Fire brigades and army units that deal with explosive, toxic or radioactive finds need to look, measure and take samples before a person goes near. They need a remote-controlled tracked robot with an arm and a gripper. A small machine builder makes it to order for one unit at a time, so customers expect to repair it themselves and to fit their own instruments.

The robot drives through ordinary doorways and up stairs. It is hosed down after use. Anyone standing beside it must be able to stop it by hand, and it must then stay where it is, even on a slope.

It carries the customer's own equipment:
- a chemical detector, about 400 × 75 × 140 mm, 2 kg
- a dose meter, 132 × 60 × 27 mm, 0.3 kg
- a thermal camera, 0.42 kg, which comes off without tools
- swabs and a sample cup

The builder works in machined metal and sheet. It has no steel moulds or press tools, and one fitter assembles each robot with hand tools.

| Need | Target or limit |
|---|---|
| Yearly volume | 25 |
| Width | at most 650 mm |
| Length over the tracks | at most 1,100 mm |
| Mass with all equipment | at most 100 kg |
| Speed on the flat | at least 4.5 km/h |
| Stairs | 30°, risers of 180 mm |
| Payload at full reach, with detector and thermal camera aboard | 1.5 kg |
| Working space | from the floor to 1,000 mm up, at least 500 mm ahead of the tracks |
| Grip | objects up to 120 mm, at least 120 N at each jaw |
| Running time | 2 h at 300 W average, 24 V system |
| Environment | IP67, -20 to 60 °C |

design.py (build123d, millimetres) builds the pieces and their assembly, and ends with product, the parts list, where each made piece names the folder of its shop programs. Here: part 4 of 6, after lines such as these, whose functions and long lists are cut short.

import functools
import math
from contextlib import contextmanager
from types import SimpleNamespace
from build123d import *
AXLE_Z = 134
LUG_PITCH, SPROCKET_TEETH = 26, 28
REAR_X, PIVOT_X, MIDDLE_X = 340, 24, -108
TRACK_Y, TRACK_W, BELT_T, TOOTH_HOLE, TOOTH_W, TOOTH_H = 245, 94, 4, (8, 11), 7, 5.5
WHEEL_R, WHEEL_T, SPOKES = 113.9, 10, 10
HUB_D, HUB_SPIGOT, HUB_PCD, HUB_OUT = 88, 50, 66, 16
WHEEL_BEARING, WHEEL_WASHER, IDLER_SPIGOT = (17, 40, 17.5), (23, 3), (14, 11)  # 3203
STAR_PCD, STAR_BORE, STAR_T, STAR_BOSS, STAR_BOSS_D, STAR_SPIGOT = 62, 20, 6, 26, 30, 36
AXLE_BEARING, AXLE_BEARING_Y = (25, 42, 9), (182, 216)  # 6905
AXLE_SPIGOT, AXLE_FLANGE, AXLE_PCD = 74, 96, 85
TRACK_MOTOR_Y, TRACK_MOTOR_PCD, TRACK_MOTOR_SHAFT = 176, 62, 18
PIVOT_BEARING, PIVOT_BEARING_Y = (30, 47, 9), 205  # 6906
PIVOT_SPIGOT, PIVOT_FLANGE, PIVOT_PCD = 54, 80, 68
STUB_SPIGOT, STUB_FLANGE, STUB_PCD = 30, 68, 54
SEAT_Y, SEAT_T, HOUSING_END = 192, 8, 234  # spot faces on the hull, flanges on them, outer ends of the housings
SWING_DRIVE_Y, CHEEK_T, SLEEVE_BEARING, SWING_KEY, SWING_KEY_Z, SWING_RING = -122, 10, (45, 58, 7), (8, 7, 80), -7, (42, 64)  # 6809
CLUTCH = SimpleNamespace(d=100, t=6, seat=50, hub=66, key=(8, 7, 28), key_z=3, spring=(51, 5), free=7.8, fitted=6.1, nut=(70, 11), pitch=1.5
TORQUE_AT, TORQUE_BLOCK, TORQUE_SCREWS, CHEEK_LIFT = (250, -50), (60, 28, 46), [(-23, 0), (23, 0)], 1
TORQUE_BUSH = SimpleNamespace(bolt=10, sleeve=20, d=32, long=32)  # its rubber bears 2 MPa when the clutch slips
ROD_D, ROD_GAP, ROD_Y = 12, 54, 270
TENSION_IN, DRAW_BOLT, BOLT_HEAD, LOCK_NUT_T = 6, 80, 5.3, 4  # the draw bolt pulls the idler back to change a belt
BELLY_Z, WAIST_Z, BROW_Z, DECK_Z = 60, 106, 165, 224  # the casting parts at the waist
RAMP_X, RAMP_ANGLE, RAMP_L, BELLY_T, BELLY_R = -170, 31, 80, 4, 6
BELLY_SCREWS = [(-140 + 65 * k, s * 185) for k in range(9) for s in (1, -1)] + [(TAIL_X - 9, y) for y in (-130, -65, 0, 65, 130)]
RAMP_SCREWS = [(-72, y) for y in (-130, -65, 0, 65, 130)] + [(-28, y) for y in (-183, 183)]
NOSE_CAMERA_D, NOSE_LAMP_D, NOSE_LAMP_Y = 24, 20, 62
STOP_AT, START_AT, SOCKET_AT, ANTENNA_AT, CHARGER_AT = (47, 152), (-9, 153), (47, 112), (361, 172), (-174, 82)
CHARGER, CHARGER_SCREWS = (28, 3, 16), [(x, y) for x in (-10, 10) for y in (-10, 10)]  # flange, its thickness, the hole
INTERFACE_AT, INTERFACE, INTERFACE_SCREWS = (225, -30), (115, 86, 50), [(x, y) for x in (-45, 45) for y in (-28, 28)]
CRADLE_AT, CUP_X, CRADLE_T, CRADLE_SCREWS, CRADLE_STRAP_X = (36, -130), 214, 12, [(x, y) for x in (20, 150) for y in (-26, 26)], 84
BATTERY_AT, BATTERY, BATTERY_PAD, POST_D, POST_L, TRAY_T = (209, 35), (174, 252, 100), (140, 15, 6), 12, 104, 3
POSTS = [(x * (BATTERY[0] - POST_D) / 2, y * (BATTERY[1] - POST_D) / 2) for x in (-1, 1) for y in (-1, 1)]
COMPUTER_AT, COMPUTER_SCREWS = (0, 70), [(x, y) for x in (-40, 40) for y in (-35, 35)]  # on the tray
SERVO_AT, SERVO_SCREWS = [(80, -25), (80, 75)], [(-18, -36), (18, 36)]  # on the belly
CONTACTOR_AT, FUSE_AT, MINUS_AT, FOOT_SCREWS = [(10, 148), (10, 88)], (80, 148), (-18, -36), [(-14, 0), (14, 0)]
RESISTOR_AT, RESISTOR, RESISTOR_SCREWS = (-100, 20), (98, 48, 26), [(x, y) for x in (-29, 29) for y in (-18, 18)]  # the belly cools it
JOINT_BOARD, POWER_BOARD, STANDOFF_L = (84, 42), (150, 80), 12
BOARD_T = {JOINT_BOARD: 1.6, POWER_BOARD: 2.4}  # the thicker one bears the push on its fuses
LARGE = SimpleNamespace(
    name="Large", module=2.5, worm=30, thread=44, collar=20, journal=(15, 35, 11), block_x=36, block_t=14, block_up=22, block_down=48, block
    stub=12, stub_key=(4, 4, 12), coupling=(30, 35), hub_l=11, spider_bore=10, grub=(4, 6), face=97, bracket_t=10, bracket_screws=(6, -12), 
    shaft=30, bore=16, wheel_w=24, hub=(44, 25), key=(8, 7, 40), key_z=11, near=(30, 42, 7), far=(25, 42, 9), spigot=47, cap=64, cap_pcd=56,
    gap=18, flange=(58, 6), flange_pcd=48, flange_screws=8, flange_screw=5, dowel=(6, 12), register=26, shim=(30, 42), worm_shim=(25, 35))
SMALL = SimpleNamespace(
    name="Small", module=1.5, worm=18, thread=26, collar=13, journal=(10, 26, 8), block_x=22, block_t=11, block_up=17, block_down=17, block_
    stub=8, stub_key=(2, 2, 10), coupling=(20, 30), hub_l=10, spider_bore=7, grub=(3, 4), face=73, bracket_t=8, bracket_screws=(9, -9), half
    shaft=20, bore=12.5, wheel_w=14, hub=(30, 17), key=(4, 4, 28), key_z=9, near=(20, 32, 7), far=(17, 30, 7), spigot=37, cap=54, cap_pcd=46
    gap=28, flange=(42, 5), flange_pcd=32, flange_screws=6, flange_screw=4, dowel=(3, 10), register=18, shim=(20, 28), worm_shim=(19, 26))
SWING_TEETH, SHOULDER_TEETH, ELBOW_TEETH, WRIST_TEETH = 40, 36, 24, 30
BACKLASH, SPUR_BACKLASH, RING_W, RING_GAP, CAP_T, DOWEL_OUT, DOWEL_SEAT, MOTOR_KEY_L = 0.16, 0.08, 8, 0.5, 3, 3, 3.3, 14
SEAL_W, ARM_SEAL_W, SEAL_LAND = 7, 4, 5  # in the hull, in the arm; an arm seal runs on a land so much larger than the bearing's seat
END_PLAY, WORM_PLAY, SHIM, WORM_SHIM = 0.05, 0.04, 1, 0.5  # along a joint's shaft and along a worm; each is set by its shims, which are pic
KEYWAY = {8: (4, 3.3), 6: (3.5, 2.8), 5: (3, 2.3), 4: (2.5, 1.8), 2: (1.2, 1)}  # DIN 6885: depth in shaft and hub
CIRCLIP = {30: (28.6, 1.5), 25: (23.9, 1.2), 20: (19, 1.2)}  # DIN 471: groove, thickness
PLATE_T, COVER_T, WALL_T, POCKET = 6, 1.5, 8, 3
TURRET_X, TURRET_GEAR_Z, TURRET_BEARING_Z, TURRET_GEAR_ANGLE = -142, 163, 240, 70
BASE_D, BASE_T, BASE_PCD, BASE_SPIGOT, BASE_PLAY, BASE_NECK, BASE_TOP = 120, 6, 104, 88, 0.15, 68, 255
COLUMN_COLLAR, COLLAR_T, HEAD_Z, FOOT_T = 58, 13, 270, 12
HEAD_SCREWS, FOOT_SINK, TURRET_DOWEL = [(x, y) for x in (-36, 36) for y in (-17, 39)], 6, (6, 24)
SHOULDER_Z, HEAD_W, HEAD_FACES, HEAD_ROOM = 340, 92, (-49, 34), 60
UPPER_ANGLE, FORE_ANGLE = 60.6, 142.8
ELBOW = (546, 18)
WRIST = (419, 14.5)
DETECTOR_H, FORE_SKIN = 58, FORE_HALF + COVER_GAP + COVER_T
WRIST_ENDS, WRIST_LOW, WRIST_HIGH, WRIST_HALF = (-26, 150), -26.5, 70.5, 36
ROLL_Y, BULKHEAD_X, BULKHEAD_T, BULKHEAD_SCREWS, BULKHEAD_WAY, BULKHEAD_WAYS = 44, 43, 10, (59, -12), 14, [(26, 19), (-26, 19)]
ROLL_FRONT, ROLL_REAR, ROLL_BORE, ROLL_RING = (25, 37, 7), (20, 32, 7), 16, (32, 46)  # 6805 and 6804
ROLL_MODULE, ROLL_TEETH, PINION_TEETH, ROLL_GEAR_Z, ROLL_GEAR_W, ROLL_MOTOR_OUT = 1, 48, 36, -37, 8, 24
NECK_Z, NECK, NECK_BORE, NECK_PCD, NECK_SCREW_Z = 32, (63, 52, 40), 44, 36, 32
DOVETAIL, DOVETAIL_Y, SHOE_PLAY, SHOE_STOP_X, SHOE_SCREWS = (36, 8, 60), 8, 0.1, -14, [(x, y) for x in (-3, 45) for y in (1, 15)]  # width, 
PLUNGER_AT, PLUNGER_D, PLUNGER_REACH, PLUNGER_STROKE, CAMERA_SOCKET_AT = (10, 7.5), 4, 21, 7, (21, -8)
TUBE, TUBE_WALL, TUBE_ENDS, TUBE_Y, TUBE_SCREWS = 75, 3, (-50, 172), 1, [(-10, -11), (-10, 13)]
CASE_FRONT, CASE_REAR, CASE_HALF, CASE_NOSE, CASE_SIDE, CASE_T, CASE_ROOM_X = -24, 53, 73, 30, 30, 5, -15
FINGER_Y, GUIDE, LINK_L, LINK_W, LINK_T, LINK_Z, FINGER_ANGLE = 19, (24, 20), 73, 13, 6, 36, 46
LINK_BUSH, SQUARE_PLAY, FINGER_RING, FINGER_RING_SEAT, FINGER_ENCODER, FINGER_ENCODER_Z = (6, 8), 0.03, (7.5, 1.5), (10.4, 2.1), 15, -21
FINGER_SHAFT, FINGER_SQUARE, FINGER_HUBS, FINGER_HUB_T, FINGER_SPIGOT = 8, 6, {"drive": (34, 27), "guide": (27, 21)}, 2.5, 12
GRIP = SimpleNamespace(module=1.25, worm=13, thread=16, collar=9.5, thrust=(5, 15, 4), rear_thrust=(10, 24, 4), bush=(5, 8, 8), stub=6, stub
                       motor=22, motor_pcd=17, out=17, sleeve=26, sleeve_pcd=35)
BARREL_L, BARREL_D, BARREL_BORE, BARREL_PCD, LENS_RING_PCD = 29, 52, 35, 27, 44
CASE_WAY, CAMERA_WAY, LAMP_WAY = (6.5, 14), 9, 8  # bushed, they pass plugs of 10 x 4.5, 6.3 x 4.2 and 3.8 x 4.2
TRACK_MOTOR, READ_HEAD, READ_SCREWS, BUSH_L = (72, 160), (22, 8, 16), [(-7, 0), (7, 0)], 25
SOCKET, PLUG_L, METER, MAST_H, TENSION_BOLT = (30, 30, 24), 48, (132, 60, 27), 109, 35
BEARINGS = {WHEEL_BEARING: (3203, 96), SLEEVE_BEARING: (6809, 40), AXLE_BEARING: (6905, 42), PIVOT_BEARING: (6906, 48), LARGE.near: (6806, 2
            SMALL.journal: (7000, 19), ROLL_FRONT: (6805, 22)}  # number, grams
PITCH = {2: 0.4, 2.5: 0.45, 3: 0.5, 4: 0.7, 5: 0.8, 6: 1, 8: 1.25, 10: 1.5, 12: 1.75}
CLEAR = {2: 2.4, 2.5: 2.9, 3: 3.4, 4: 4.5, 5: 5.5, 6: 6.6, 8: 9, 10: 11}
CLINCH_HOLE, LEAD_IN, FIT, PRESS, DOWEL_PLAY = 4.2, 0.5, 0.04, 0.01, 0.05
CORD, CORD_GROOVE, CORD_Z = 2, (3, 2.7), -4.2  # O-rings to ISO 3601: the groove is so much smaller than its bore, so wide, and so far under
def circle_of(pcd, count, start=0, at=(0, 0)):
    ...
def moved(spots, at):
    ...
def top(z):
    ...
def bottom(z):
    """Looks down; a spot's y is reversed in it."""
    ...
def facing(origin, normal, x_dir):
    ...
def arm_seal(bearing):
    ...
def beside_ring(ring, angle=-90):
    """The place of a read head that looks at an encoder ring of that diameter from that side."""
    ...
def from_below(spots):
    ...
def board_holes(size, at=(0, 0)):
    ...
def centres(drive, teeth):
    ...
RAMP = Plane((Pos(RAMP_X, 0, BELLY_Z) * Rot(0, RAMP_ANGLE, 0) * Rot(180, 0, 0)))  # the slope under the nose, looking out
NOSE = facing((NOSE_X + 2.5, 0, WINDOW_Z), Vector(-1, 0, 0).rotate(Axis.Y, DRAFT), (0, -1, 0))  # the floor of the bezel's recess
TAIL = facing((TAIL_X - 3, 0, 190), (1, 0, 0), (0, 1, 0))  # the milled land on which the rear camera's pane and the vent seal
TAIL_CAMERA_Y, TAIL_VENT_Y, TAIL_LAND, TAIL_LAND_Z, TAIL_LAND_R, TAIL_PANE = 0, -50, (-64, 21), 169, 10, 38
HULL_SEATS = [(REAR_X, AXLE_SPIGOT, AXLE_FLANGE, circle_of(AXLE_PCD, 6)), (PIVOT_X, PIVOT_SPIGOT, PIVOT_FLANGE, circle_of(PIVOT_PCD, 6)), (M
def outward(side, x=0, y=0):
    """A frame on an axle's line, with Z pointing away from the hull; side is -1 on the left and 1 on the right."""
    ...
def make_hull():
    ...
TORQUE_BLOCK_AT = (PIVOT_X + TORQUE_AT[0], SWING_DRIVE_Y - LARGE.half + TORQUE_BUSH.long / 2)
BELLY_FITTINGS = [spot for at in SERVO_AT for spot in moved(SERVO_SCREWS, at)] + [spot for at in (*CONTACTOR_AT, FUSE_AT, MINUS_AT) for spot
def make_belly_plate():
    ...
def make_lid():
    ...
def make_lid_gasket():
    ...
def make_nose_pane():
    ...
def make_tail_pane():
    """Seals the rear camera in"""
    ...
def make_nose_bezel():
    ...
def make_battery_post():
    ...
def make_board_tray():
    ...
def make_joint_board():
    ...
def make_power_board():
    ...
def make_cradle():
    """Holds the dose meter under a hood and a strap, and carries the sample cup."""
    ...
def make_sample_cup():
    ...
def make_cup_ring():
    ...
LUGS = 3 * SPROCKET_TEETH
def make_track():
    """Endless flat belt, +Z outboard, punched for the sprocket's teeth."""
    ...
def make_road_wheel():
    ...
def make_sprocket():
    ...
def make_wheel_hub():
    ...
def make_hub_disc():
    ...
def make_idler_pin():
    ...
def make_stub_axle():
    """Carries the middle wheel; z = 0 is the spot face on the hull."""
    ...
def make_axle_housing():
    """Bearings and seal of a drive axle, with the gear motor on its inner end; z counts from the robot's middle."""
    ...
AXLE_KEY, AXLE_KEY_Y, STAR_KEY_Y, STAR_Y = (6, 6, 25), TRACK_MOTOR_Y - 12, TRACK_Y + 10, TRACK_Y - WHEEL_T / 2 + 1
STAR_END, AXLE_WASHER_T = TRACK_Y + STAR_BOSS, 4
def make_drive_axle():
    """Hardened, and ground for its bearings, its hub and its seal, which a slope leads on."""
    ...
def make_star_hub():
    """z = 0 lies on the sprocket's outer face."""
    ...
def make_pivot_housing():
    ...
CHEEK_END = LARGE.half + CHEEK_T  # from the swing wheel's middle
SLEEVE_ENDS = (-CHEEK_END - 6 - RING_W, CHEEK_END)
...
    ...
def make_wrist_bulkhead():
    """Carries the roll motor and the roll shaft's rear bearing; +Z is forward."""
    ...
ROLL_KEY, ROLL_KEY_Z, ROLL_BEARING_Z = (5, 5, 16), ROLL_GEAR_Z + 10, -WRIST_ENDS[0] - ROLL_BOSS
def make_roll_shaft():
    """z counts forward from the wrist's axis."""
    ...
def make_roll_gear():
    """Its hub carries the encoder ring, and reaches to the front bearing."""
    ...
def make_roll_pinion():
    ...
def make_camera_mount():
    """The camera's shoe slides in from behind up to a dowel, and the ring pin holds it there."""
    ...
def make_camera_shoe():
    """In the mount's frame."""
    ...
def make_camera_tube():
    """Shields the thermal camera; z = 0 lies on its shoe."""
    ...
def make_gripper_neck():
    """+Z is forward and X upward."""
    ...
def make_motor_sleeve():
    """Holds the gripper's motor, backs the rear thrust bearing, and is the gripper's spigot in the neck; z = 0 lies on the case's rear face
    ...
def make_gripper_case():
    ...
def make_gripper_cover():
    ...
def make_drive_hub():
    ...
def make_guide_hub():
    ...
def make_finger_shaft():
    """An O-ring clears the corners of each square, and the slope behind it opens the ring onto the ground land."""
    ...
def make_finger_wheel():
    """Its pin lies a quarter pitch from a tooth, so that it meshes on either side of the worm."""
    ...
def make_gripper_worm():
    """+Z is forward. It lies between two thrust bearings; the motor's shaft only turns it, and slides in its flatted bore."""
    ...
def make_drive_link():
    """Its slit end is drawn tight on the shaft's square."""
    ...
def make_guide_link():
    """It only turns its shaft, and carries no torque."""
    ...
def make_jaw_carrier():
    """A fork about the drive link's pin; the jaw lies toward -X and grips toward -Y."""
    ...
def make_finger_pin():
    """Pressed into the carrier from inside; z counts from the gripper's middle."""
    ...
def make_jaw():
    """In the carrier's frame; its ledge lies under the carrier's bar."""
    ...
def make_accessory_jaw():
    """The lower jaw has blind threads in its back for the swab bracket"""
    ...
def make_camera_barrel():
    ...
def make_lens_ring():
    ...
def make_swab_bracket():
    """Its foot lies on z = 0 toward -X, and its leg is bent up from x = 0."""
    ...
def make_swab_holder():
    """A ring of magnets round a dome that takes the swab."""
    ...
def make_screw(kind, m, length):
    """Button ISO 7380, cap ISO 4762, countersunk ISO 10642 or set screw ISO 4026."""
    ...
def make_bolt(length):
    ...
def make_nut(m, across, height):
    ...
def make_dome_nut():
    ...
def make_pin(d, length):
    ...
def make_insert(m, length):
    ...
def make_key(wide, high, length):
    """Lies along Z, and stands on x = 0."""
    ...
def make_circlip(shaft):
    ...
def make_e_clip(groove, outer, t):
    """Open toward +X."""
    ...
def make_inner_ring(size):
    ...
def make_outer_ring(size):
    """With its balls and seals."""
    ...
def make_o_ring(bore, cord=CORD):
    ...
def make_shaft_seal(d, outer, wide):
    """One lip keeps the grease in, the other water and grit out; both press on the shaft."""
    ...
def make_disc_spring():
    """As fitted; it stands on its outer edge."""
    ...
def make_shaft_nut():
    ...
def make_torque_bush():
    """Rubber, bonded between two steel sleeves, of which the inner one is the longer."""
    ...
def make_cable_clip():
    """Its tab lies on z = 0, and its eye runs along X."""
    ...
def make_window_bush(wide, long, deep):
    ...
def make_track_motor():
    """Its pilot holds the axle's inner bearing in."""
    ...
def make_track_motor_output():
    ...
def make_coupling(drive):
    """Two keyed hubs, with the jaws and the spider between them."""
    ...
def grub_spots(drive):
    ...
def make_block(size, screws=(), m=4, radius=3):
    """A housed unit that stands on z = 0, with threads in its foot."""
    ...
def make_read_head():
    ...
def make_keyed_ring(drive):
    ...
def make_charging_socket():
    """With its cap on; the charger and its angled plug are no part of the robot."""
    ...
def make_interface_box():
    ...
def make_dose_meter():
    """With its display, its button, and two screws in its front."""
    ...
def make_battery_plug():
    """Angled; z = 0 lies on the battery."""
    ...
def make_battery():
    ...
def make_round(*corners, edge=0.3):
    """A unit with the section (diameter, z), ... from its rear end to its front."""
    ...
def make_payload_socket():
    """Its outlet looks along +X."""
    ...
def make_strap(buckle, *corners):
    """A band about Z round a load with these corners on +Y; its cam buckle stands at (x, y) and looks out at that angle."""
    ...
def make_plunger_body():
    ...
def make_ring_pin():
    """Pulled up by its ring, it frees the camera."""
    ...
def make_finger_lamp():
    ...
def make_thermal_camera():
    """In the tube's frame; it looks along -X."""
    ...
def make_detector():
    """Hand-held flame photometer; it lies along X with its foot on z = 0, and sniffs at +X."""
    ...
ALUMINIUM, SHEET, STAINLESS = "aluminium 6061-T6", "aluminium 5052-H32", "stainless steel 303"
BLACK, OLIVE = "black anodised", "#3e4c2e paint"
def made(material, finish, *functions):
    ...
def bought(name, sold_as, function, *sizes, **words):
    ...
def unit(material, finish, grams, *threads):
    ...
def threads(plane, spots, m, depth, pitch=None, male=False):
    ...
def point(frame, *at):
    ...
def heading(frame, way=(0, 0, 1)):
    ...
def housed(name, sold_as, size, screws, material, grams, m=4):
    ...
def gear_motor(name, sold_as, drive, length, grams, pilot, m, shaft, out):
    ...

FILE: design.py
def list_pieces():
    made("aluminium A356", OLIVE, make_hull)
    made(SHEET, OLIVE, make_belly_plate, make_lid)
    made(SHEET, "#222226 anodised", make_nose_bezel, make_front_cover, make_rear_cover, make_shoulder_cover, make_forearm_top_cover, make_forearm_bottom_cover, make_wrist_cover, make_turret_cover, make_elbow_cover)
    made(SHEET, "aluminium", make_board_tray, make_hub_guard, make_swab_bracket)
    made(ALUMINIUM, BLACK, make_road_wheel, make_sprocket, make_wheel_hub, make_hub_disc, make_axle_housing, make_pivot_housing, make_swing_plate, make_rod_block, make_idler_carrier, make_spring_bar,
         make_turret_base, make_seal_cap, make_turret_foot, make_turret_head, make_left_upper_arm_plate, make_right_upper_arm_plate, make_foot_wall, make_head_wall, make_step_wall, make_left_forearm_plate, make_right_forearm_plate, make_forearm_end,
         make_large_seal_flange, make_small_seal_flange, make_large_joint_cap, make_small_joint_cap, make_left_wrist_plate, make_right_wrist_plate, make_wrist_front_wall, make_wrist_rear_wall, make_camera_mount, make_camera_shoe,
         make_gripper_neck, make_gripper_case, make_gripper_cover, make_guide_link, make_jaw_carrier, make_jaw, make_accessory_jaw, make_camera_barrel, make_lens_ring, make_sample_cup, make_cup_ring, make_grease_cover)
    made(ALUMINIUM, "aluminium", make_battery_post, make_large_worm_block, make_small_worm_block, make_large_motor_bracket, make_small_motor_bracket, make_large_spacer, make_small_spacer, make_long_spacer, make_swing_spacer,
         make_torque_block, make_outer_swing_cheek, make_inner_swing_cheek, make_lower_turret_cheek, make_upper_turret_cheek, make_wrist_bulkhead, make_motor_sleeve)
    made("aluminium 6063-T6", "black paint", make_camera_tube)
    made("aluminium 7075-T6", "aluminium", make_swing_hub)
    made(STAINLESS, "stainless steel", make_turret_column, make_large_joint_shaft, make_small_joint_shaft, make_roll_shaft, make_finger_pin)
    made("stainless steel 420", "stainless steel", make_idler_pin, make_stub_axle, make_drive_axle, make_star_hub, make_cross_shaft, make_tension_rod, make_drive_link)
    made("alloy steel 42CrMo4", "nickel", make_finger_shaft)
    made("stainless steel 304", "stainless steel", make_track_spring)
    made("alloy steel 42CrMo4", "steel", make_swing_sleeve, make_clutch_plate, make_roll_gear, make_roll_pinion)
    made("phosphor bronze", "nickel", make_drive_hub, make_guide_hub)
    made("rubber EPDM", "black rubber", make_lid_gasket, make_front_gasket, make_rear_gasket, make_shoulder_gasket, make_forearm_gasket, make_wrist_gasket, make_turret_gasket, make_elbow_gasket)
    made("acrylic", "clear", make_nose_pane, make_tail_pane)
    made("PA12", "black plastic", make_cradle, make_swab_holder, make_large_worm_hood, make_small_worm_hood)
    made("FR4", "green", make_joint_board, make_power_board)

    bright = {"finish": "stainless steel"}
    bought("Tension bolt", f"ISO4017 M8x{TENSION_BOLT}", make_bolt, TENSION_BOLT, **bright)
    bought("Draw bolt", f"ISO4017 M8x{DRAW_BOLT}", make_bolt, DRAW_BOLT, **bright)
    bought("Lock nut", "ISO4035 M8", make_nut, 8, 13, LOCK_NUT_T, **bright)
    bought("Nut M10, thread lock", "ISO4032 M10", make_nut, 10, 16, 8.4, **bright)
    bought("Dome nut, thread lock", "DIN1587 M10", make_dome_nut, **bright)
    bought("Washer M10", "heavy washer DIN 7349 10.5 x 25 x 4", sleeve, 10.5, 25, AXLE_WASHER_T, **unit("stainless steel 304", "stainless steel", 13))
    bought("Washer M3", "ISO7089 M3", sleeve, 3.2, 7, 0.5, 0, **bright)
    bought("Wheel washer", "shaft end washer 6.6 x {} x {}".format(*WHEEL_WASHER), sleeve, CLEAR[6], *WHEEL_WASHER, **unit("stainless steel 304", "stainless steel", 9))
    bought("Swing pin", "coiled spring pin ISO 8748 8 x 40", sleeve, 4.4, 8 + FIT, 40, **unit("stainless steel 420", "stainless steel", 11))
    bought("Finger wheel pin", "coiled spring pin ISO 8748 3 x 14", sleeve, 1.6, 3 + FIT, 14, 0.2, **unit("stainless steel 420", "stainless steel", 0.6))
    bought("Track", f"endless track belt {TRACK_W} x {BELT_T} x {LUGS * LUG_PITCH}, polyurethane on aramid cords, with screwed-on guide lugs and hollow cleats, made to order", make_track, **unit("TPU", "#3a3b3e rubber", 2900))
    for name, drive, function, grams in (("Large", LARGE, functools.partial(make_worm, LARGE), 350), ("Small", SMALL, functools.partial(make_worm, SMALL), 90), ("Gripper", GRIP, make_gripper_worm, 22)):
        bought(f"{name} worm", f"worm, module {drive.module}, {drive.worm} mm, one start, right hand, case-hardened and ground, ends finished to order", function, **unit("case-hardening steel 16MnCr5", "steel", grams))
    for name, drive, teeth, function, grams in (("Swing", LARGE, SWING_TEETH, make_swing_wheel, 860), ("Shoulder", LARGE, SHOULDER_TEETH, None, 1150), ("Elbow", LARGE, ELBOW_TEETH, None, 490),
                                                ("Wrist", SMALL, WRIST_TEETH, None, 170), ("Finger", GRIP, GRIP.teeth, make_finger_wheel, 47)):
        bought(f"{name} wheel", f"throated worm wheel, module {drive.module}, {teeth} teeth, CuAl10Ni, bored to order", function or functools.partial(make_worm_wheel, drive, teeth), **unit("bronze CuAl10Ni", "bronze", grams))
    bought("Clutch spring", "disc spring DIN 2093 {} x {} x {}, free height {}".format(CLUTCH.d, *CLUTCH.spring, CLUTCH.free), make_disc_spring, **unit("spring steel", "blackened steel", 228))
    bought("Clutch nut", f"self-locking shaft nut M{CLUTCH.seat} x {CLUTCH.pitch}", make_shaft_nut, **unit("steel", "zinc steel", 150, threads(top(CLUTCH.nut[1]), [(0, 0)], CLUTCH.seat, CLUTCH.nut[1], CLUTCH.pitch)))
    bought("Torque bush", f"bonded rubber-metal bush {TORQUE_BUSH.bolt} x {TORQUE_BUSH.d} x {TORQUE_BUSH.long}, 1.5 kN radial", make_torque_bush, **unit("steel", "blackened steel", 100))
    bought("Turret dowel", "ISO2338 {}x{}".format(*TURRET_DOWEL), make_pin, *TURRET_DOWEL, **bright)
    bought("Rod clip", "DIN6799 9", make_e_clip, 9, 18.5, 1.1, **bright)
    bought("Finger clip", "DIN6799 5", make_e_clip, 5, 11, 0.7, **bright)
    bought("Stand-off", f"blind self-clinching stand-off M3 x {STANDOFF_L}", make_round, (CLINCH_HOLE + FIT, 0), (CLINCH_HOLE + FIT, STANDOFF_L), (3, STANDOFF_L), (3, STANDOFF_L - 6),
           **unit("stainless steel 303", "stainless steel", 1, threads(top(STANDOFF_L), [(0, 0)], 3, 6)))
    bought("Insert M4", "INSERT M4x8", make_insert, 4, 8)
    bought("Insert M3", "INSERT M3x6", make_insert, 3, 6)
    bought("Magnet", "MAGNET 6x3", make_pin, 6, 3)
    bought("Rod bush", f"wrapped composite bush 12 x 14 x {BUSH_L}", sleeve, ROD_D + 0.02, ROD_D + 2 + FIT, BUSH_L, 0, **unit("steel", "bronze", 8))
    bought("Link bush", "sintered bronze bush {} x {} x {}".format(*LINK_BUSH, LINK_T), sleeve, LINK_BUSH[0], LINK_BUSH[1] + FIT, LINK_T, 0.2, **unit("sintered bronze", "bronze", 0.8))
    bought("Worm bush", "sintered bronze bush {} x {} x {}".format(*GRIP.bush), sleeve, GRIP.bush[0], GRIP.bush[1] + FIT, GRIP.bush[2], 0.2, **unit("sintered bronze", "bronze", 1.6))
    for end, number, size in (("Thrust", "0515", GRIP.thrust), ("Rear thrust", "1024", GRIP.rear_thrust)):
        for part, t in (("washer", 1), ("bearing", size[2] - 1)):
            bought(f"{end} {part}", "needle thrust bearing AXK {} with two washers, {} x {} x {}".format(number, *size), sleeve, *size[:2], t, 0, **unit("bearing steel 100Cr6", "steel", t * size[0] / 5))
    bought("Finger O-ring", "ORING {}x{}".format(*FINGER_RING), make_o_ring, *FINGER_RING, material="rubber NBR", finish="black rubber")
    for drive in (LARGE, SMALL):
        bought(f"{drive.name} flange dowel", "ISO2338 {}x{}".format(*drive.dowel), make_pin, *drive.dowel, **bright)
        bought(f"{drive.name} block dowel", "ISO2338 {}x{}".format(*drive.block_dowel), make_pin, *drive.block_dowel, **bright)
        bought(f"{drive.name} window bush", "oval nylon cable bush {} x {}".format(*drive.window), make_window_bush, *drive.window, window_wall(drive), **unit("PA6", "black plastic", 0.2))
        bought(f"{drive.name} encoder ring", f"magnetic nonius ring {drive.shaft} x {drive.ring} x {RING_W}, with keyway", make_keyed_ring, drive, **unit("steel", "blackened steel", drive.ring))
    bought("Gripper cable bush", "oval nylon cable bush {} x {}".format(*CASE_WAY), make_window_bush, *CASE_WAY, 12, **unit("PA6", "black plastic", 0.2))
    bought("Cable clip", "nylon P-clip for a bundle of 8, hole 3.4", make_cable_clip, **unit("PA6", "black plastic", 0.5))
    bought("Swab grommet", "rubber sleeve grommet 5 x 2.2 x 10", sleeve, 2.2, 5.6, 10, **unit("rubber EPDM", "black rubber", 0.2))
    for shaft in CIRCLIP:
        bought(f"Circlip {shaft}", f"shaft circlip DIN 471 {shaft} x {CIRCLIP[shaft][1]}", make_circlip, shaft, flexible=True, **unit("spring steel", "blackened steel", shaft / 10))
    for key in (LARGE.key, SMALL.key, LARGE.stub_key, SMALL.stub_key, AXLE_KEY, SWING_KEY, CLUTCH.key, ROLL_KEY):
        bought(named("Key", key), "feather key DIN 6885, {} x {} x {}".format(*key), make_key, *key, **unit("steel C45", "steel", round(math.prod(key) * 0.007, 1)))
    for size in (*map(arm_seal, (LARGE.near, SMALL.near, ROLL_FRONT)), (*AXLE_BEARING[:2], SEAL_W), (*PIVOT_BEARING[:2], SEAL_W)):
        bought(named("Seal", size), "rotary shaft seal {} x {} x {}, with dust lip, fkm".format(*size), make_shaft_seal, *size, **unit("rubber FKM", "black rubber", round(size[1] * size[2] / 28)))
    for spigot in (BASE_SPIGOT, AXLE_SPIGOT, PIVOT_SPIGOT, STUB_SPIGOT):
        bore = spigot - CORD_GROOVE[0]
        bought(f"O-ring {bore}", f"ORING {bore}x{CORD}", make_o_ring, bore, material="rubber NBR", finish="black rubber")
    for size, (number, grams) in BEARINGS.items():
        kind = {3: "sealed double-row angular contact", 6: "deep groove", 7: "angular contact"}[number // 1000]
        sold_as = f"BEARING {number}" if number in (6804, 6805, 6903) else "{} ball bearing {}, {} x {} x {}".format(kind, number, *size)
        bought(f"Bearing {number} inner ring", sold_as, make_inner_ring, size, **unit("bearing steel 100Cr6", "steel", round(0.3 * grams, 1)))
        bought(f"Bearing {number} outer ring", sold_as, make_outer_ring, size, **unit("bearing steel 100Cr6", "steel", round(0.7 * grams, 1)))

    for drive, torque, grams in ((LARGE, 16, 120), (SMALL, 5, 40)):
        across = facing((drive.coupling[0] / 2, 0, 0), (1, 0, 0), (0, 0, 1))
        bought(f"{drive.name} coupling", f"jaw coupling {drive.coupling[0]} x {drive.coupling[1]}, steel hubs {drive.hub_l} long, keyed bores {drive.stub}, {torque} N m", make_coupling, drive,
               **unit("steel", "steel", grams, threads(across, grub_spots(drive), drive.grub[0], grub_depth(drive, drive.coupling[0]))))
    for name, d, outer in (("Swing", *SWING_RING), ("Roll", *ROLL_RING), ("Finger", FINGER_SHAFT, FINGER_ENCODER)):
        bought(f"{name} encoder ring", f"magnetic nonius ring {d} x {outer} x {RING_W}, bonded on with retaining compound", sleeve, d, outer, RING_W, **unit("steel", "blackened steel", round((outer**2 - d**2) / 22)))
    bought("Read head", "absolute magnetic angle sensor, 5 V 0.3 W, SSI, with lead and plug", make_read_head, **unit("PA6", "black plastic", 6))
    gear_motor("Shoulder motor", "200 W, 113:1, 84 rpm, 15 N m, with brake and encoder", LARGE, 145, 1050, LARGE.pilot, LARGE.motor_screw, LARGE.stub, LARGE.out)
    gear_motor("Elbow motor", "70 W, 66:1, 66 rpm, 7 N m, with brake and encoder", LARGE, 96, 660, LARGE.pilot, LARGE.motor_screw, LARGE.stub, LARGE.out)
    gear_motor("Wrist motor", "40 W, 79:1, 100 rpm, 2.8 N m, with brake and encoder", SMALL, 87, 360, SMALL.pilot, SMALL.motor_screw, SMALL.stub, SMALL.out)
    gear_motor("Roll motor", "40 W, 531:1, 9 rpm, 8 N m, with brake and encoder", SMALL, 87, 390, SMALL.pilot, SMALL.motor_screw, SMALL.stub, ROLL_MOTOR_OUT)
    gear_motor("Gripper motor", "20 W, 350:1, 33 rpm, 3 N m, with encoder", GRIP, 56, 150, 12, 2, GRIP.stub, GRIP.out)
    track_motor = "brushless planetary gear motor 72 mm, 24 V, 400 W, 30:1, 120 rpm, 30 N m, hollow keyed output, with brake and encoder"
    bought("Track motor", track_motor, make_track_motor, **unit("steel", "blackened steel", 2900, threads(top(0), circle_of(TRACK_MOTOR_PCD, 4, 45), 5, 14)))
    bought("Track motor output", track_motor, make_track_motor_output, **unit("steel", "steel", 150))

    bought("Battery", "LiFePO4 battery 25.6 V 30 Ah, 100 A, 150 A peak, with protection board, thermistor and two touch-proof sockets", make_battery, **unit("ABS", "blue plastic", 7200))
    bought("Battery plug", "angled touch-proof battery plug, 1 pole, 150 A, keyed, with push-button latch", make_battery_plug, **unit("PA6", "orange plastic", 35))
    bought("Battery pad", "self-adhesive EPDM foam strip {} x {} x {}".format(*BATTERY_PAD), make_block, BATTERY_PAD, (), 0, 0.5, **unit("foam", "black rubber", 2))
    housed("Computer", "embedded computer 12 V 15 W with CAN, video inputs and wireless LAN", (100, 90, 28), COMPUTER_SCREWS, ALUMINIUM, 380, 3)
    housed("Track drive", "CAN servo drive 24 V, 20 A, 40 A peak, with two-channel safe torque off that also drops its brake output", (50, 86, 30), SERVO_SCREWS, ALUMINIUM, 210)
    housed("Contactor", "DC contactor 150 A with mirror contact, coil 24 V 2 W", (44, 40, 50), FOOT_SCREWS, "PA6-GF30", 190)
    housed("Main fuse", "fuse 100 A 58 V in its holder", (46, 22, 24), FOOT_SCREWS, "PA6-GF30", 45)
    housed("Minus post", "insulated distribution post M8, 200 A, with cover", (44, 24, 30), FOOT_SCREWS, "PA6-GF30", 50)
    housed("Brake resistor", "brake resistor 1.5 ohm, 150 W, 750 W for 5 s, in an aluminium housing, with thermal cut-out", RESISTOR, RESISTOR_SCREWS, ALUMINIUM, 180)
    bought("Interface box", "payload interface 12 V 2 W, serial to CAN, IP67", make_interface_box, **unit("ABS", "#d8d6cc plastic", 260, threads(bottom(0), INTERFACE_SCREWS, 4, 10)))
    bought("Dose meter", "gamma dose rate meter with its own cells", make_dose_meter, **unit("ABS", "black plastic", 300))
    bought("Detector", "flame photometer for chemical agents with its own cells", make_detector, **unit("ABS", "#48482e plastic", 2000))
    stud = lambda m, length, pitch=1.5: threads(top(0), [(0, 0)], m, length, pitch, male=True)
    bought("Stop button", "emergency stop button 22 mm, 38 mm head, twist release, 2 NC, 24 V 3 A, IP67", make_round, (20, -28), (20, -12), (22, -12), (22, 0), (30, 0), (30, 14), (38, 14), (38, 41), (32, 45),
           **unit("PA6", "red plastic", 45, stud(22, 12, 1)))
    bought("Start button", "domed on/off button 22 mm, latching, 24 V 5 A, lit blue, IP67", make_round, (20, -28), (20, -12), (22, -12), (22, 0), (29, 0), (29, 3), (26, 5), (20, 5), (18, 7), **unit("PC", "#3c6cf0 plastic", 30, stud(22, 12, 1)))
    bought("Panel nut M22", "panel nut M22 x 1", make_nut, 22, 25, 4, **unit("brass", "nickel", 4, threads(top(4), [(0, 0)], 22, 4, 1)))
    bought("Panel nut M16", "panel nut M16 x 1", make_nut, 16, 19, 3, **unit("brass", "nickel", 2, threads(top(3), [(0, 0)], 16, 3, 1)))
    bought("Payload socket", "angled panel socket M12, 8 poles, 12 V 2 A, IP67", make_payload_socket,
           **unit("PA6", "black plastic", 35, stud(16, 10, 1), threads(facing((SOCKET[0] / 2, 0, SOCKET[2] / 2), (1, 0, 0), (0, 1, 0)), [(0, 0)], 12, 9, 1)))
    bought("Payload plug", "cable plug M12, 8 poles, 12 V 2 A, IP67", make_round, (12, -8), (12, 0), (17, 0), (17, 14), (15, 14), (15, 34), (9, PLUG_L), **unit("PA6", "black plastic", 20, stud(12, 8, 1)))
    bought("Charging socket", "flanged panel socket 2 poles, 30 V 10 A, with gasket and cap, IP67", make_charging_socket, **unit("PA6", "black plastic", 12))
    bought("Antenna mast", "flexible antenna mount on a bulkhead stud M12", make_round, (12, -10), (12, 0), (19, 0), (19, 12), (16, 14), (15, MAST_H), (8, MAST_H), (8, MAST_H - 9),
           **unit("TPU", "black plastic", 45, stud(12, 10), threads(top(MAST_H), [(0, 0)], 8, 9, 0.75)))
    bought("Antenna", "whip antenna 2.4 GHz, screw base", make_round, (8, -8), (8, 0), (12, 0), (11, 3), (7, 94), **unit("TPU", "#dcdcd6 plastic", 15, stud(8, 8, 0.75)))
    bought("Vent", "pressure equalising vent M12 x 1.5 with O-ring, IP67", make_round, (12, -7), (12, 0), (17, 0), (17, 6), **unit("PA6", "black plastic", 3, stud(12, 7)))
    bought("Driving camera", "wide-angle camera 12 V 1.5 W", make_round, (32, -30), (32, -8), (NOSE_CAMERA_D - 0.1, -8), (NOSE_CAMERA_D - 0.1, -0.5), **unit("ABS", "black plastic", 40))
    bought("Driving lamp", "LED lamp 12 V 3 W", make_round, (26, -22), (26, -8), (NOSE_LAMP_D - 0.1, -8), (NOSE_LAMP_D - 0.1, -0.5), **unit(ALUMINIUM, "aluminium", 20))
    bought("Gripper camera", "board camera 12 V 1.5 W, with a 4-pole socket in its back", make_round, (BARREL_BORE - 0.1, 9), (BARREL_BORE - 0.1, 15), (18, 15), (18, BARREL_L - 4), **unit("ABS", "black plastic", 20))
    bought("Camera glass", "window 38 x 3, coated", make_pin, 38, 3, **unit("glass", "#1c7a70 glass", 8))
    bought("Finger lamp", "LED lamp 12 V 1 W, potted, with lead and 2-pole plug", make_finger_lamp, **unit("PC", "black plastic", 4))
    bought("Thermal camera", "thermal imaging camera 12 V 3 W, IP67", make_thermal_camera,
           **unit(ALUMINIUM, "black paint", 420, threads(bottom(TUBE_WALL), from_below(SHOE_SCREWS), 4, 10), threads(top(TUBE - TUBE_WALL), TUBE_SCREWS, 4, 10)))
    plunger = f"index plunger M6 with pull ring, pin {PLUNGER_D}, stroke {PLUNGER_STROKE}, spring-loaded"
    bought("Ring pin body", plunger, make_plunger_body, **unit("stainless steel 303", "stainless steel", 4, stud(6, 10, PITCH[6])))
    bought("Ring pin", plunger, make_ring_pin, **unit("stainless steel 303", "stainless steel", 4))
    bought("Swab", "sampling swab 2.5 x 52", make_round, (2.5, 0), (2.5, 36), (4.5, 39), (4.5, 50), (2, 52), **unit("PS", "white plastic", 1))
    half, foot = SMALL.half + PLATE_T, FORE_SKIN
    bought("Detector strap", "webbing strap 16 mm with buckle", make_strap, (-14, half, 90), (-foot, half), (foot + DETECTOR_H, half, 6), flexible=True, **unit("fabric", "black fabric", 15))
    bought("Meter strap", "webbing strap 16 mm with buckle, short", make_strap, (CRADLE_T + METER[2], 12, 0), (2, 38), (CRADLE_T, 38), (CRADLE_T + 6, METER[1] / 2), (CRADLE_T + METER[2], METER[1] / 2), flexible=True, **unit("fabric", "black fabric", 10))


def named(kind, size):
    return kind + " " + "x".join(f"{v:g}" for v in size)


# ================================================================ places, bodies and the order of work
PLACES, BODIES, JOINS, JOINTS, STOPS, LOOPS, COUPLES, SPRINGS, DRIVES, ORDER = {}, {"hull": []}, [], [], [], [], [], [], [], []
HEADS = {}
BENCH = [ORDER]  # the steps of the groups that are being built, innermost last

X, Y, Z, BACK = (1, 0, 0), (0, 1, 0), (0, 0, 1), (0, 0, -1)
FLIP = Rot(180, 0, 0)
SEALED = "thread lock and sealant"  # sealant goes under heads in an outer wall; it is named and not drawn
WET = {("Button", 3, 5), ("Button", 3, 8), ("Button", 4, 10), ("Button", 5, 12), ("Button", 6, 16), ("Cap", 5, 35), ("Countersunk", 4, 12), ("Countersunk", 4, 16), ("Countersunk", 5, 12)}


def at(plane):
    return plane.location


def lift(z):
    return Pos(0, 0, z)


def place(piece, frame, body):
    PLACES.setdefault(piece, []).append(frame)
    BODIES.setdefault(body, []).append(f"{piece}-{len(PLACES[piece])}")
    return BODIES[body][-1]


def put(names, frame, way=Z, travel=40, **words):
    first = not BENCH[-1] or "in_place" in words or "path" in words
    BENCH[-1].append({"put": names, **({} if first else {"from": heading(frame, way), "travel": travel}), **words})


def fit(piece, frame, body, way=Z, travel=40, spots=((0, 0),), **joins):
    """Brings in a copy at each spot of the frame, from that way; joins are given as kind=other copy."""
    names = [place(piece, frame * Pos(*spot), body) for spot in spots]
    put(names, frame, way, travel)
    JOINS.extend([name, other, kind] for name in names for kind, other in joins.items())
    return names[0]


def screw(kind, m, length, lock=None):
    piece = f"{kind} screw M{m}x{length}, " + (lock or (SEALED if (kind, m, length) in WET else "thread lock"))
    standard = {"Button": "ISO7380", "Cap": "ISO4762", "Countersunk": "ISO10642", "Set": "ISO4026"}[kind]
    bought(piece, f"{standard} M{m}x{length}", make_screw, kind, m, length, finish="stainless steel")
    return piece


def screws(kind, m, length, frame, spots, body, lock=None, clear=2):
    return fit(screw(kind, m, length, lock), frame, body, Z, length + clear, spots)


def shim(size, t, frame, body, way=Z, travel=40):
    """Above z = 0 of the frame; it is picked in steps of 0.05 from what the stack measures."""
    piece = named("Shim ring", (*size, t))
    bought(piece, "shim ring DIN 988 {} x {} x {}".format(*size, t), sleeve, size[0] + 0.1, size[1] - 0.2, t, 0, **unit("steel", "steel", round((size[1]**2 - size[0]**2) * t / 160, 1)))
    return fit(piece, frame, body, way, travel)


def moves(frame, *legs):
    return [[round(v * Vector(leg).length, 3) for v in heading(frame, tuple(Vector(leg).normalized()))] for leg in legs]


@contextmanager
def aside(name, frame, way=Z, travel=60, **words):
    """What is fitted inside is built as a group first, and then brought in."""
    BENCH.append([])
    yield
    ORDER.append({"group": name, "steps": BENCH.pop()})
    put(["@" + name], frame, way, travel, **words)


def pair(first, second, frame, way=Z, travel=40):
    """The two parts of a bought unit, each as (piece, frame, body)."""
    names = [place(*first), place(*second)]
    put(names, frame, way, travel)
    return names


def bearing(size, frame, inner_body, outer_body, way=Z, travel=40):
    number = BEARINGS[size][0]
    return pair((f"Bearing {number} inner ring", frame, inner_body), (f"Bearing {number} outer ring", frame, outer_body), frame, way, travel)


def pressed(rings, shaft, housing):
    """The housings are K7 and the shafts k5; most shafts are drawn at their nominal size"""
    JOINS.extend([[rings[0], shaft, "press"], [rings[1], housing, "press"]])


def bedded(ones, others):
    """Screwed faces that are laid in liquid gasket."""
    JOINS.extend([one, other, "glue"] for one in ones for other in others)


def liner(hole, long, frame, body, wall):
    """Keeps a cable from the edges of its hole."""
    piece = named("Cable bush", (hole, long))
    bought(piece, f"nylon cable bush {hole:g} x {long:g}", sleeve, hole - 0.8, hole + FIT, long, 0, **unit("PA6", "black plastic", round(hole * long / 700, 1)))
    fit(piece, frame, body, Z, long + 2, press=wall)


def key(size, shaft, frame, body):
    return fit(named("Key", size), frame * Pos(shaft / 2 - KEYWAY[size[0]][0], 0, 0), body, X, 10)


def hinge(name, on, frame, **words):
    JOINTS.append({"name": name, "type": "hinge", "on": on, "moves": name, "at": point(frame), "axis": heading(frame), **words})


def boards(piece, size, frame, spots, sheet, body):
    """Boards on stand-offs; the frame lies on the sheet's far face and looks at them."""
    holes = [hole for spot in spots for hole in board_holes(size, spot)]
    fit("Stand-off", frame, body, BACK, 15, holes, press=sheet)
    fit(piece, frame * lift(STANDOFF_L), body, Z, 20, spots)
    screws("Button", 3, 6, frame * lift(STANDOFF_L + BOARD_T[size]), holes, body)


def side(x, y, z, angle=0):
    return Pos(x, y, z) * Rot(90, 0, 0) * Rot(0, 0, angle)


def turn_in(frame, other):
    """The angle of the other frame's X in this one."""
    x, y, z = heading(frame.inverse() * other, X)
    return math.degrees(math.atan2(y, x))


# ---------------------------------------------------------------- frames of the links
SPAN = LARGE.half + PLATE_T + LARGE.gap
UPPER_Y = SPAN - HEAD_FACES[0]
FORE_Y = UPPER_Y - SPAN - SMALL.half - PLATE_T
WRIST_Y = FORE_Y - SMALL.half - SMALL.gap - WRIST_HALF - 2 * PLATE_T
HEAD = side(TURRET_X, 0, SHOULDER_Z)
UPPER = side(TURRET_X, UPPER_Y, SHOULDER_Z, UPPER_ANGLE)
FORE = UPPER * Pos(*ELBOW, UPPER_Y - FORE_Y) * Rot(0, 0, FORE_ANGLE - UPPER_ANGLE)
BOX = FORE * Pos(*WRIST, FORE_Y - WRIST_Y) * Rot(0, 0, -FORE_ANGLE)
FORWARD, REARWARD = Rot(0, -90, 0), Rot(0, 90, 0)
ROLL = BOX * Pos(0, ROLL_Y, 0) * FORWARD * Rot(0, 0, 90)
HAND = BOX * Pos(-NECK_Z - NECK[2] - CASE_REAR, ROLL_Y, 0)
SWING = side(PIVOT_X, SWING_DRIVE_Y, AXLE_Z)
COLUMN = Pos(TURRET_X, 0, TURRET_GEAR_Z)
SIDES = {"left": -1, "right": 1}

# joint: drive, wheel, teeth, motor, the worm's frame and body, the shaft's frame and body, range, rated and peak torque, speed; the figures are estimates
GEARS = {name: SimpleNamespace(**dict(zip("drive wheel teeth motor frame carrier shaft turning range rated peak speed".split(), row)), name=name) for name, row in {
    "swing": (LARGE, "Swing wheel", SWING_TEETH, "Shoulder motor", SWING, "hull", SWING, "swing", [-15, 60], 240, 290, 12),
    "turret": (LARGE, "Elbow wheel", ELBOW_TEETH, "Elbow motor", COLUMN * Rot(0, 0, TURRET_GEAR_ANGLE) * FLIP, "hull", COLUMN, "turret", [-170, 170], 60, 90, 16.5),
    "shoulder": (LARGE, "Shoulder wheel", SHOULDER_TEETH, "Shoulder motor", UPPER, "shoulder", HEAD * lift(-UPPER_Y), "turret", [-60, 120], 180, 240, 14),
    "elbow": (LARGE, "Elbow wheel", ELBOW_TEETH, "Elbow motor", UPPER * Pos(*ELBOW) * Rot(0, 180, 0), "shoulder", FORE * lift(FORE_Y - UPPER_Y), "elbow", [-75, 95], 60, 90, 16.5),
    "wrist": (SMALL, "Wrist wheel", WRIST_TEETH, "Wrist motor", FORE * Pos(*WRIST) * Rot(0, 0, 180), "elbow", BOX * lift(WRIST_Y - FORE_Y), "wrist", [-100, 100], 25, 35, 20)}.items()}


# ---------------------------------------------------------------- worm drives
def worm_axis(gear):
    return gear.frame * Pos(0, centres(gear.drive, gear.teeth), 0) * REARWARD


def near_frame(gear):
    """The drive's frame, turned over where need be so that Z points to the bearing with the seal."""
    return gear.frame if Vector(heading(gear.frame)).dot(Vector(heading(gear.shaft))) > 0 else gear.frame * Rot(0, 180, 0)


def worm_line(gear):
    """Worm, hood, bearings, blocks, coupling and motor, built in line."""
    drive, body, axis = gear.drive, f"{gear.name} worm", worm_axis(gear)
    rotor = axis * Rot(0, 0, gear.teeth * (turn_in(gear.frame, gear.shaft) - 90) - 90)
    middle = rotor * lift(worm_end(drive) + jaw_gap(drive) / 2)
    gear.worm = fit(f"{drive.name} worm", rotor, body)
    fit(f"{drive.name} worm hood", axis, gear.carrier, BACK, 2 * drive.block_x + drive.block_t + 5)
    for k, end in enumerate((axis * lift(drive.block_x), axis * Rot(0, 180, 0) * lift(drive.block_x))):
        rings = bearing(drive.journal, end, body, gear.carrier)
        if k == 0:
            key(drive.stub_key, drive.stub, rotor * lift(stub_key_z(drive)), body)
        with aside(f"{gear.name} worm block {k + 1}", end, Z, 40):
            block = fit(f"{drive.name} worm block", end, gear.carrier)
            shim(drive.worm_shim, WORM_SHIM, end * lift(drive.journal[2] + WORM_PLAY / 2), gear.carrier, BACK, 15)
            for s in (1, -1):
                fit(f"{drive.name} block dowel", end * at(block_edge(drive, s)) * lift(DOWEL_OUT - drive.block_dowel[1]), gear.carrier, Z, 12, press=block)
        pressed(rings, gear.worm, block)
    fit(f"{drive.name} coupling", middle, body)
    with aside(f"{gear.name} motor", axis):
        fit(f"{drive.name} motor bracket", axis * lift(drive.face - drive.bracket_t), gear.carrier)
        gear.by = pair((gear.motor, axis * lift(drive.face) * FLIP, gear.carrier), (f"{gear.motor} shaft", rotor * lift(drive.face) * FLIP, body), axis)
        screws("Countersunk", drive.motor_screw, 4 * drive.motor_screw, axis * lift(drive.face - drive.bracket_t) * FLIP, circle_of(drive.motor_pcd, 4, 45), gear.carrier)
    screws("Set", *drive.grub, middle * at(facing((key_top(drive) + drive.grub[1], 0, 0), X, Z)), grub_spots(drive), body)
    hinge(body, gear.carrier, axis)


def worm_unit(gear, plate):
    """Comes over the wheel, drops its dowels into the slots of the plate that this frame's Z points to, and slides into mesh."""
    with aside(f"{gear.name} worm unit", plate, path=moves(plate, (0, mesh_travel(gear.drive), 0), (0, 0, -DOWEL_OUT - 1), (0, 70, 0))):
        worm_line(gear)


def block_screws(gear, near, t=PLATE_T):
    face = near_frame(gear) if near else near_frame(gear) * FLIP
    spots = [point(face.inverse() * gear.frame, *spot)[:2] for spot in drive_screws(gear.drive, gear.teeth)]
    screws("Countersunk", gear.drive.screw, t + 6, face * lift(gear.drive.half + t), spots, gear.carrier)


def read_head(name, frame, body):
    """Stands on z = 0 of the frame; its countersunk screws centre it."""
    HEADS[name] = frame, body
    fit("Read head", frame, body, Z, 20)
    screws("Countersunk", 3, 20, frame * lift(READ_HEAD[2]), READ_SCREWS, body)


def key_the_shaft(gear, spacer, travel):
    """What lies between the near bearing and the encoder ring, and the key."""
    drive, ring = gear.drive, gear.shaft * lift(gear.drive.hub[1] + RING_W)
    fit(spacer, ring * lift(SHIM), gear.turning, BACK, travel)
    shim(drive.shim, SHIM, ring, gear.turning, BACK, 100)
    key(drive.key, drive.shaft, gear.shaft * lift(drive.key_z), gear.turning)


def wheel_on_shaft(gear):
    """Encoder ring and wheel are threaded on from the shaft's far end."""
    drive = gear.drive
    fit(f"{drive.name} encoder ring", gear.shaft * lift(drive.hub[1]), gear.turning, BACK, 100)
    gear.rim = fit(gear.wheel, gear.shaft, gear.turning, BACK, 85)
    shim(drive.shim, SHIM, gear.shaft * lift(-drive.wheel_w / 2 - SHIM), gear.turning, BACK, 50)
    circlip(drive.shaft, gear.shaft * lift(-drive.wheel_w / 2 - SHIM), gear.turning)


def circlip(shaft, frame, body, way=BACK, travel=60):
    """Below z = 0 of the frame."""
    return fit(f"Circlip {shaft}", frame * lift(-CIRCLIP[shaft][1]), body, way, travel)


def hollow_shaft(piece, gear, face, way, travel):
    """With a bush at its flange and one in its window, where the cable enters and leaves."""
    drive = gear.drive
    with aside(f"{gear.name} shaft", gear.shaft, way, travel):
        gear.spindle = fit(piece, gear.shaft, gear.turning)
        fit(f"{drive.name} window bush", gear.shaft * at(window_plane(drive)), gear.turning, Z, 10, press=gear.spindle)
        liner(drive.bore, 10, gear.shaft * lift(face - 3), gear.turning, gear.spindle)


def o_ring(spigot, flange):
    fit(f"O-ring {spigot - CORD_GROOVE[0]}", flange * lift(CORD_Z), "hull", BACK, 25)


def sealed_bearing(housing, size, frame, seal_z, inner_body, outer_body):
    rings = bearing(size, frame, inner_body, outer_body, BACK)
    fit(named("Seal", arm_seal(size)), frame * lift(seal_z), outer_body, press=housing)
    return rings


def hull_seal(housing, size, frame):
    """Goes on last, over the slope at the end of its shaft."""
    fit(named("Seal", (*size[:2], SEAL_W)), frame * lift(HOUSING_END - SEAL_W), "hull", Z, 60, press=housing)


def joint_insides(gear, plate):
    """All that a pitch joint has on its near plate."""
    drive, face = gear.drive, near_frame(gear) * lift(gear.drive.half + PLATE_T)
    with aside(f"{gear.name} seal flange", face):
        flange = fit(f"{drive.name} seal flange", face, gear.carrier)
        rings = sealed_bearing(flange, drive.near, face * lift(-PLATE_T), PLATE_T + FLANGE_END - ARM_SEAL_W, gear.turning, gear.carrier)
    bedded([flange], [plate])
    screws("Countersunk", 3, 8, face * lift(CAP_T), circle_of(drive.cap_pcd, 6), gear.carrier)
    hollow_shaft(f"{drive.name} joint shaft", gear, drive.half + PLATE_T + drive.gap, Z, 120)
    pressed(rings, gear.spindle, flange)
    fit(f"{drive.name} flange dowel", gear.shaft * lift(drive.half + PLATE_T + drive.gap - drive.flange[1]), gear.turning, Z, 15, circle_of(drive.flange_pcd, 2), press=gear.spindle)
    key_the_shaft(gear, f"{drive.name} spacer", 100)
    read_head(gear.name, near_frame(gear) * lift(drive.half) * beside_ring(drive.ring) * FLIP, gear.carrier)
    wheel_on_shaft(gear)
    worm_unit(gear, near_frame(gear))
    block_screws(gear, True)


def close_joint(gear):
    """The far plate's screws, and the cap with the far bearing."""
    drive, face = gear.drive, near_frame(gear) * FLIP * lift(gear.drive.half + PLATE_T)
    block_screws(gear, False)
    with aside(f"{gear.name} cap", face, Z, 25):
        cap = fit(f"{drive.name} joint cap", face, gear.carrier)
        pressed(bearing(drive.far, face * lift(1), gear.turning, gear.carrier, BACK), gear.spindle, cap)
    screws("Countersunk", 3, 8, face * lift(CAP_T), circle_of(drive.cap_pcd, 6), gear.carrier)
    return cap


def worm_joint(gear, on, axis):
    sense = Vector(heading(axis)).dot(Vector(heading(gear.frame))) * (1 if gear.turning == gear.name else -1)
    hinge(gear.name, on, axis, range=gear.range)
    COUPLES.append({"follows": f"{gear.name} worm", "drive": gear.name, "ratio": round(sense) * gear.teeth, "between": [gear.worm, gear.rim]})
    DRIVES.append({"joint": gear.name, "by": gear.by, "rated": gear.rated, "peak": gear.peak, "speed": gear.speed, "brake": True})


# ---------------------------------------------------------------- chassis
def build_hull():
    hull = fit("Hull", Pos(), "hull")
    pane = fit("Nose pane", at(NOSE), "hull", glue=hull)  # in elastic sealant, whose bead is not drawn
    fit("Nose bezel", at(NOSE.offset(2)), "hull", glue=pane)
    for frame in (at(NOSE), at(TAIL) * Pos(TAIL_CAMERA_Y, 0)):
        fit("Driving camera", frame, "hull", BACK, glue=hull)
    fit("Driving lamp", at(NOSE), "hull", BACK, 20, [(s * NOSE_LAMP_Y, 0) for s in (1, -1)], glue=hull)
    fit("Tail pane", at(TAIL) * Pos(TAIL_CAMERA_Y, 0), "hull", glue=hull)
    fit("Vent", at(TAIL) * Pos(TAIL_VENT_Y, 0), "hull")
    fit("Charging socket", Pos(*CHARGER_AT, DECK_Z), "hull")
    screws("Button", 3, 8, Pos(*CHARGER_AT, DECK_Z + CHARGER[1]), CHARGER_SCREWS, "hull")
    return hull


def road_wheel(name, frame, carrier):
    """A wheel on its bearing; the frame's Z points to the part that carries it."""
    hub = fit("Wheel hub", frame, name)
    rings = bearing(WHEEL_BEARING, frame * lift(-WHEEL_T / 2), carrier, name, BACK)
    wheel = fit("Road wheel", frame, name, BACK)
    fit("Hub disc", frame * FLIP * lift(WHEEL_T / 2), name)
    screws("Countersunk", 5, 25, frame * FLIP * lift(WHEEL_T / 2 + 4), circle_of(HUB_PCD, 5), name)
    hinge(name, carrier, frame)
    return wheel, hub, rings


def wheel_washer(frame, carrier):
    fit("Wheel washer", frame * FLIP * lift(WHEEL_T / 2), carrier)
    screws("Button", 6, 12, frame * FLIP * lift(WHEEL_T / 2 + WHEEL_WASHER[1]), [(0, 0)], carrier)


def build_middle_wheel(name, s):
    seat_frame, frame = outward(s, MIDDLE_X, SEAT_Y), outward(s, MIDDLE_X, TRACK_Y) * FLIP
    with aside(f"{name} stub axle", seat_frame):
        stub = fit("Stub axle", seat_frame, "hull")
        o_ring(STUB_SPIGOT, seat_frame)
    screws("Cap", 5, 16, seat_frame * lift(SEAT_T), HULL_SEATS[2][3], "hull")
    with aside(f"{name} middle wheel", frame, BACK):
        wheel, hub, rings = road_wheel(f"{name} middle wheel", frame, "hull")
    pressed(rings, stub, hub)
    wheel_washer(frame, "hull")
    return wheel


def build_turret():
    gear, axis = GEARS["turret"], Pos(TURRET_X, 0, 0)
    with aside("turret base", axis):
        base = fit("Turret base", axis, "hull")
        o_ring(BASE_SPIGOT, axis * lift(DECK_Z))
        rings = sealed_bearing(base, LARGE.near, axis * lift(TURRET_BEARING_Z), BASE_TOP - ARM_SEAL_W - TURRET_BEARING_Z, "turret", "hull")
        fit("Seal cap", axis, "hull")
        for plane in round_the_cap(COLUMN_COLLAR):
            screws("Button", 3, 5, axis * at(plane), [(0, 0)], "hull")
    screws("Button", 6, 12, axis * lift(DECK_Z + BASE_T), circle_of(BASE_PCD, 6), "hull")
    with aside("turret", axis, Z, 160):
        hollow_shaft("Turret column", gear, HEAD_Z + FOOT_T - TURRET_GEAR_Z, BACK, 40)
        fit("Turret dowel", axis * lift(HEAD_Z - TURRET_DOWEL_IN), "turret", Z, 15, circle_of(LARGE.flange_pcd, 2), press=gear.spindle)
        foot = fit("Turret foot", axis * lift(HEAD_Z), "turret")
        screws("Cap", 5, 12, axis * lift(HEAD_Z + FOOT_T - FOOT_SINK), flange_screws(LARGE), "turret")
        head = fit("Turret head", HEAD, "turret", Y)
        screws("Countersunk", 6, 25, axis * lift(HEAD_Z) * FLIP, from_below(HEAD_SCREWS), "turret")
    pressed(rings, gear.spindle, base)
    bedded([gear.spindle, head], [foot])
    key_the_shaft(gear, "Long spacer", 200)
    wheel_on_shaft(gear)
    with aside("turret gear", axis, path=moves(gear.frame, (0, 80, 0), (0, 0, 160))):
        fit("Upper turret cheek", gear.frame * lift(-LARGE.half), "hull")
        read_head("turret", gear.frame * lift(-LARGE.half) * beside_ring(LARGE.ring, 180), "hull")
        with aside("turret worm unit", gear.frame):
            worm_line(gear)
        block_screws(gear, True)
    fit(screw("Countersunk", 5, 16), gear.frame * lift(-LARGE.half), "hull", Z, 160, BASE_CHEEK_SCREWS)
    fit("Lower turret cheek", gear.frame * lift(LARGE.half), "hull", Z, 70)
    close_joint(gear)
    worm_joint(gear, "hull", axis * lift(DECK_Z))


def build_clutch(gear):
    """The nut is drawn up until the wheel slips at its torque, and spares the teeth a blow on the idlers."""
    keyed = SWING * Rot(0, 0, 180)
    with aside("swing clutch", SWING, Z, 80):
        sleeve_copy = fit("Swing sleeve", SWING, "swing")
        key(CLUTCH.key, CLUTCH.seat, keyed * lift(CLUTCH.key_z), "swing")
        gear.rim = fit(gear.wheel, SWING, "swing", Z, 70)
        fit("Clutch plate", keyed, "swing", Z, 70)
        fit("Clutch spring", SWING * lift(CLUTCH_FACE), "swing")
        fit("Clutch nut", SWING * lift(CLUTCH_FACE + CLUTCH.fitted), "swing")
    return sleeve_copy


def build_swing_gear():
    """It hangs on the cross shaft, and only its torque arm touches the hull: so the shaft has two bearings to line up, and no more."""
    gear, inner, outer = GEARS["swing"], SWING * lift(-LARGE.half), SWING * lift(LARGE.half)
    cheek = fit("Inner swing cheek", inner, "hull")
    rings = bearing(SLEEVE_BEARING, inner * FLIP, "swing", "hull", BACK)
    sleeve_copy = build_clutch(gear)
    pressed(rings, sleeve_copy, cheek)
    worm_unit(gear, SWING * Rot(0, 180, 0))
    block_screws(gear, False, CHEEK_T)
    with aside("torque arm", outer):
        arm = fit("Outer swing cheek", outer, "hull")
        pressed(bearing(SLEEVE_BEARING, outer, "swing", "hull", BACK), sleeve_copy, arm)
    block_screws(gear, True, CHEEK_T)
    fit("Swing encoder ring", SWING * lift(SLEEVE_ENDS[0]), "swing", BACK, glue=sleeve_copy)
    read_head("swing", SWING * lift(-CHEEK_END) * beside_ring(SWING_RING[1]) * FLIP, "hull")
    with aside("torque block", outer, BACK, 15):
        block = fit("Torque block", Pos(*TORQUE_BLOCK_AT, BELLY_Z), "hull")
        fit("Torque bush", outer * Pos(*TORQUE_AT, -TORQUE_BUSH.long / 2), "hull", press=block)
    screws("Countersunk", TORQUE_BUSH.bolt, 60, outer * lift(CHEEK_T), [TORQUE_AT], "hull")
    fit("Nut M10, thread lock", outer * Pos(*TORQUE_AT, -TORQUE_BUSH.long) * FLIP, "hull", Z, 20)


def build_belly(hull):
    under = at(bottom(BELLY_Z - BELLY_T))
    with aside("belly", Pos(), BACK, 170):
        bedded([fit("Belly plate", Pos(), "hull")], [hull])
        for piece, spots in (("Track drive", SERVO_AT), ("Contactor", CONTACTOR_AT), ("Main fuse", [FUSE_AT]), ("Minus post", [MINUS_AT]), ("Brake resistor", [RESISTOR_AT]), ("Battery post", moved(POSTS, BATTERY_AT))):
            fit(piece, lift(BELLY_Z), "hull", spots=spots)
        screws("Button", 4, 10, under, from_below(BELLY_FITTINGS), "hull")
        screws("Button", 5, 12, under, from_below(moved(POSTS, BATTERY_AT)), "hull")
        with aside("swing gear", Pos(), Z, 120):
            build_swing_gear()
        screws("Button", 6, 16, under, from_below(moved(TORQUE_SCREWS, TORQUE_BLOCK_AT)), "hull")
    screws("Button", 4, 10, under, BELLY_SCREWS, "hull")
    screws("Button", 4, 10, at(RAMP.offset(BELLY_T)), RAMP_SCREWS, "hull")


def build_cross_shaft():
    gear, middle = GEARS["swing"], side(PIVOT_X, 0, AXLE_Z)
    with aside("cross shaft", middle, BACK, 500):
        shaft = fit("Cross shaft", middle, "swing")
        circlip(LARGE.shaft, SWING * lift(SLEEVE_ENDS[0]), "swing", Z, 230)
        key(SWING_KEY, LARGE.shaft, SWING * lift(SWING_KEY_Z), "swing")
    shim(LARGE.shim, SHIM, SWING * lift(SLEEVE_ENDS[1]), "swing", Z, 130)
    fit("Swing spacer", SWING * lift(SLEEVE_ENDS[1] + SHIM), "swing", Z, 130)
    circlip(LARGE.shaft, middle * lift(CIRCLIP[LARGE.shaft][1] - PIVOT_BEARING_Y), "swing", BACK, 80)
    for name, s in SIDES.items():
        frame = outward(s, PIVOT_X)
        with aside(f"{name} pivot", frame, Z, 100):
            housing = fit("Pivot housing", frame, "hull")
            o_ring(PIVOT_SPIGOT, frame * lift(SEAT_Y))
            rings = bearing(PIVOT_BEARING, frame * lift(PIVOT_BEARING_Y), "swing", "hull", BACK)
        pressed(rings, shaft, housing)
        screws("Cap", 5, 16, frame * lift(SEAT_Y + SEAT_T), HULL_SEATS[1][3], "hull")
        hull_seal(housing, PIVOT_BEARING, frame)
    worm_joint(gear, "hull", middle * FLIP)
    return shaft


def build_track_drive(name, s):
    frame, body = outward(s, REAR_X), f"{name} track"
    with aside(f"{name} track drive", frame, Z, 200):
        axle = fit("Drive axle", frame, body)
        rings = [bearing(AXLE_BEARING, frame * lift(y), body, "hull", way, 70) for y, way in zip(AXLE_BEARING_Y, (BACK, Z))]
        key(AXLE_KEY, TRACK_MOTOR_SHAFT, frame * lift(AXLE_KEY_Y), body)
        housing = fit("Axle housing", frame, "hull", Z, 110)
        o_ring(AXLE_SPIGOT, frame * lift(SEAT_Y))
        for both in rings:
            pressed(both, axle, housing)
        hull_seal(housing, AXLE_BEARING, frame)
        motor = pair(("Track motor", frame * lift(TRACK_MOTOR_Y), "hull"), ("Track motor output", frame * lift(TRACK_MOTOR_Y), body), frame, BACK)
        screws("Cap", 5, 35, frame * lift(SEAT_Y + SEAT_T), circle_of(TRACK_MOTOR_PCD, 4, 45), "hull")
    screws("Cap", 5, 16, frame * lift(SEAT_Y + SEAT_T), HULL_SEATS[0][3], "hull")
    key(AXLE_KEY, STAR_BORE, frame * lift(STAR_KEY_Y), body)
    with aside(f"{name} sprocket", frame):
        sprocket = fit("Sprocket", frame * lift(TRACK_Y), body)
        fit("Star hub", frame * lift(TRACK_Y + WHEEL_T / 2), body)
        screws("Countersunk", 6, 16, frame * lift(TRACK_Y + WHEEL_T / 2 + STAR_T), circle_of(STAR_PCD, 5), body)
    fit("Washer M10", frame * lift(STAR_END), body)
    fit("Dome nut, thread lock", frame * lift(STAR_END + AXLE_WASHER_T), body)
    hinge(body, "hull", side(REAR_X, s * TRACK_Y, AXLE_Z))
    DRIVES.append({"joint": body, "by": motor, "rated": 30, "peak": 60, "speed": 720, "brake": True})  # 5.2 km/h
    return sprocket
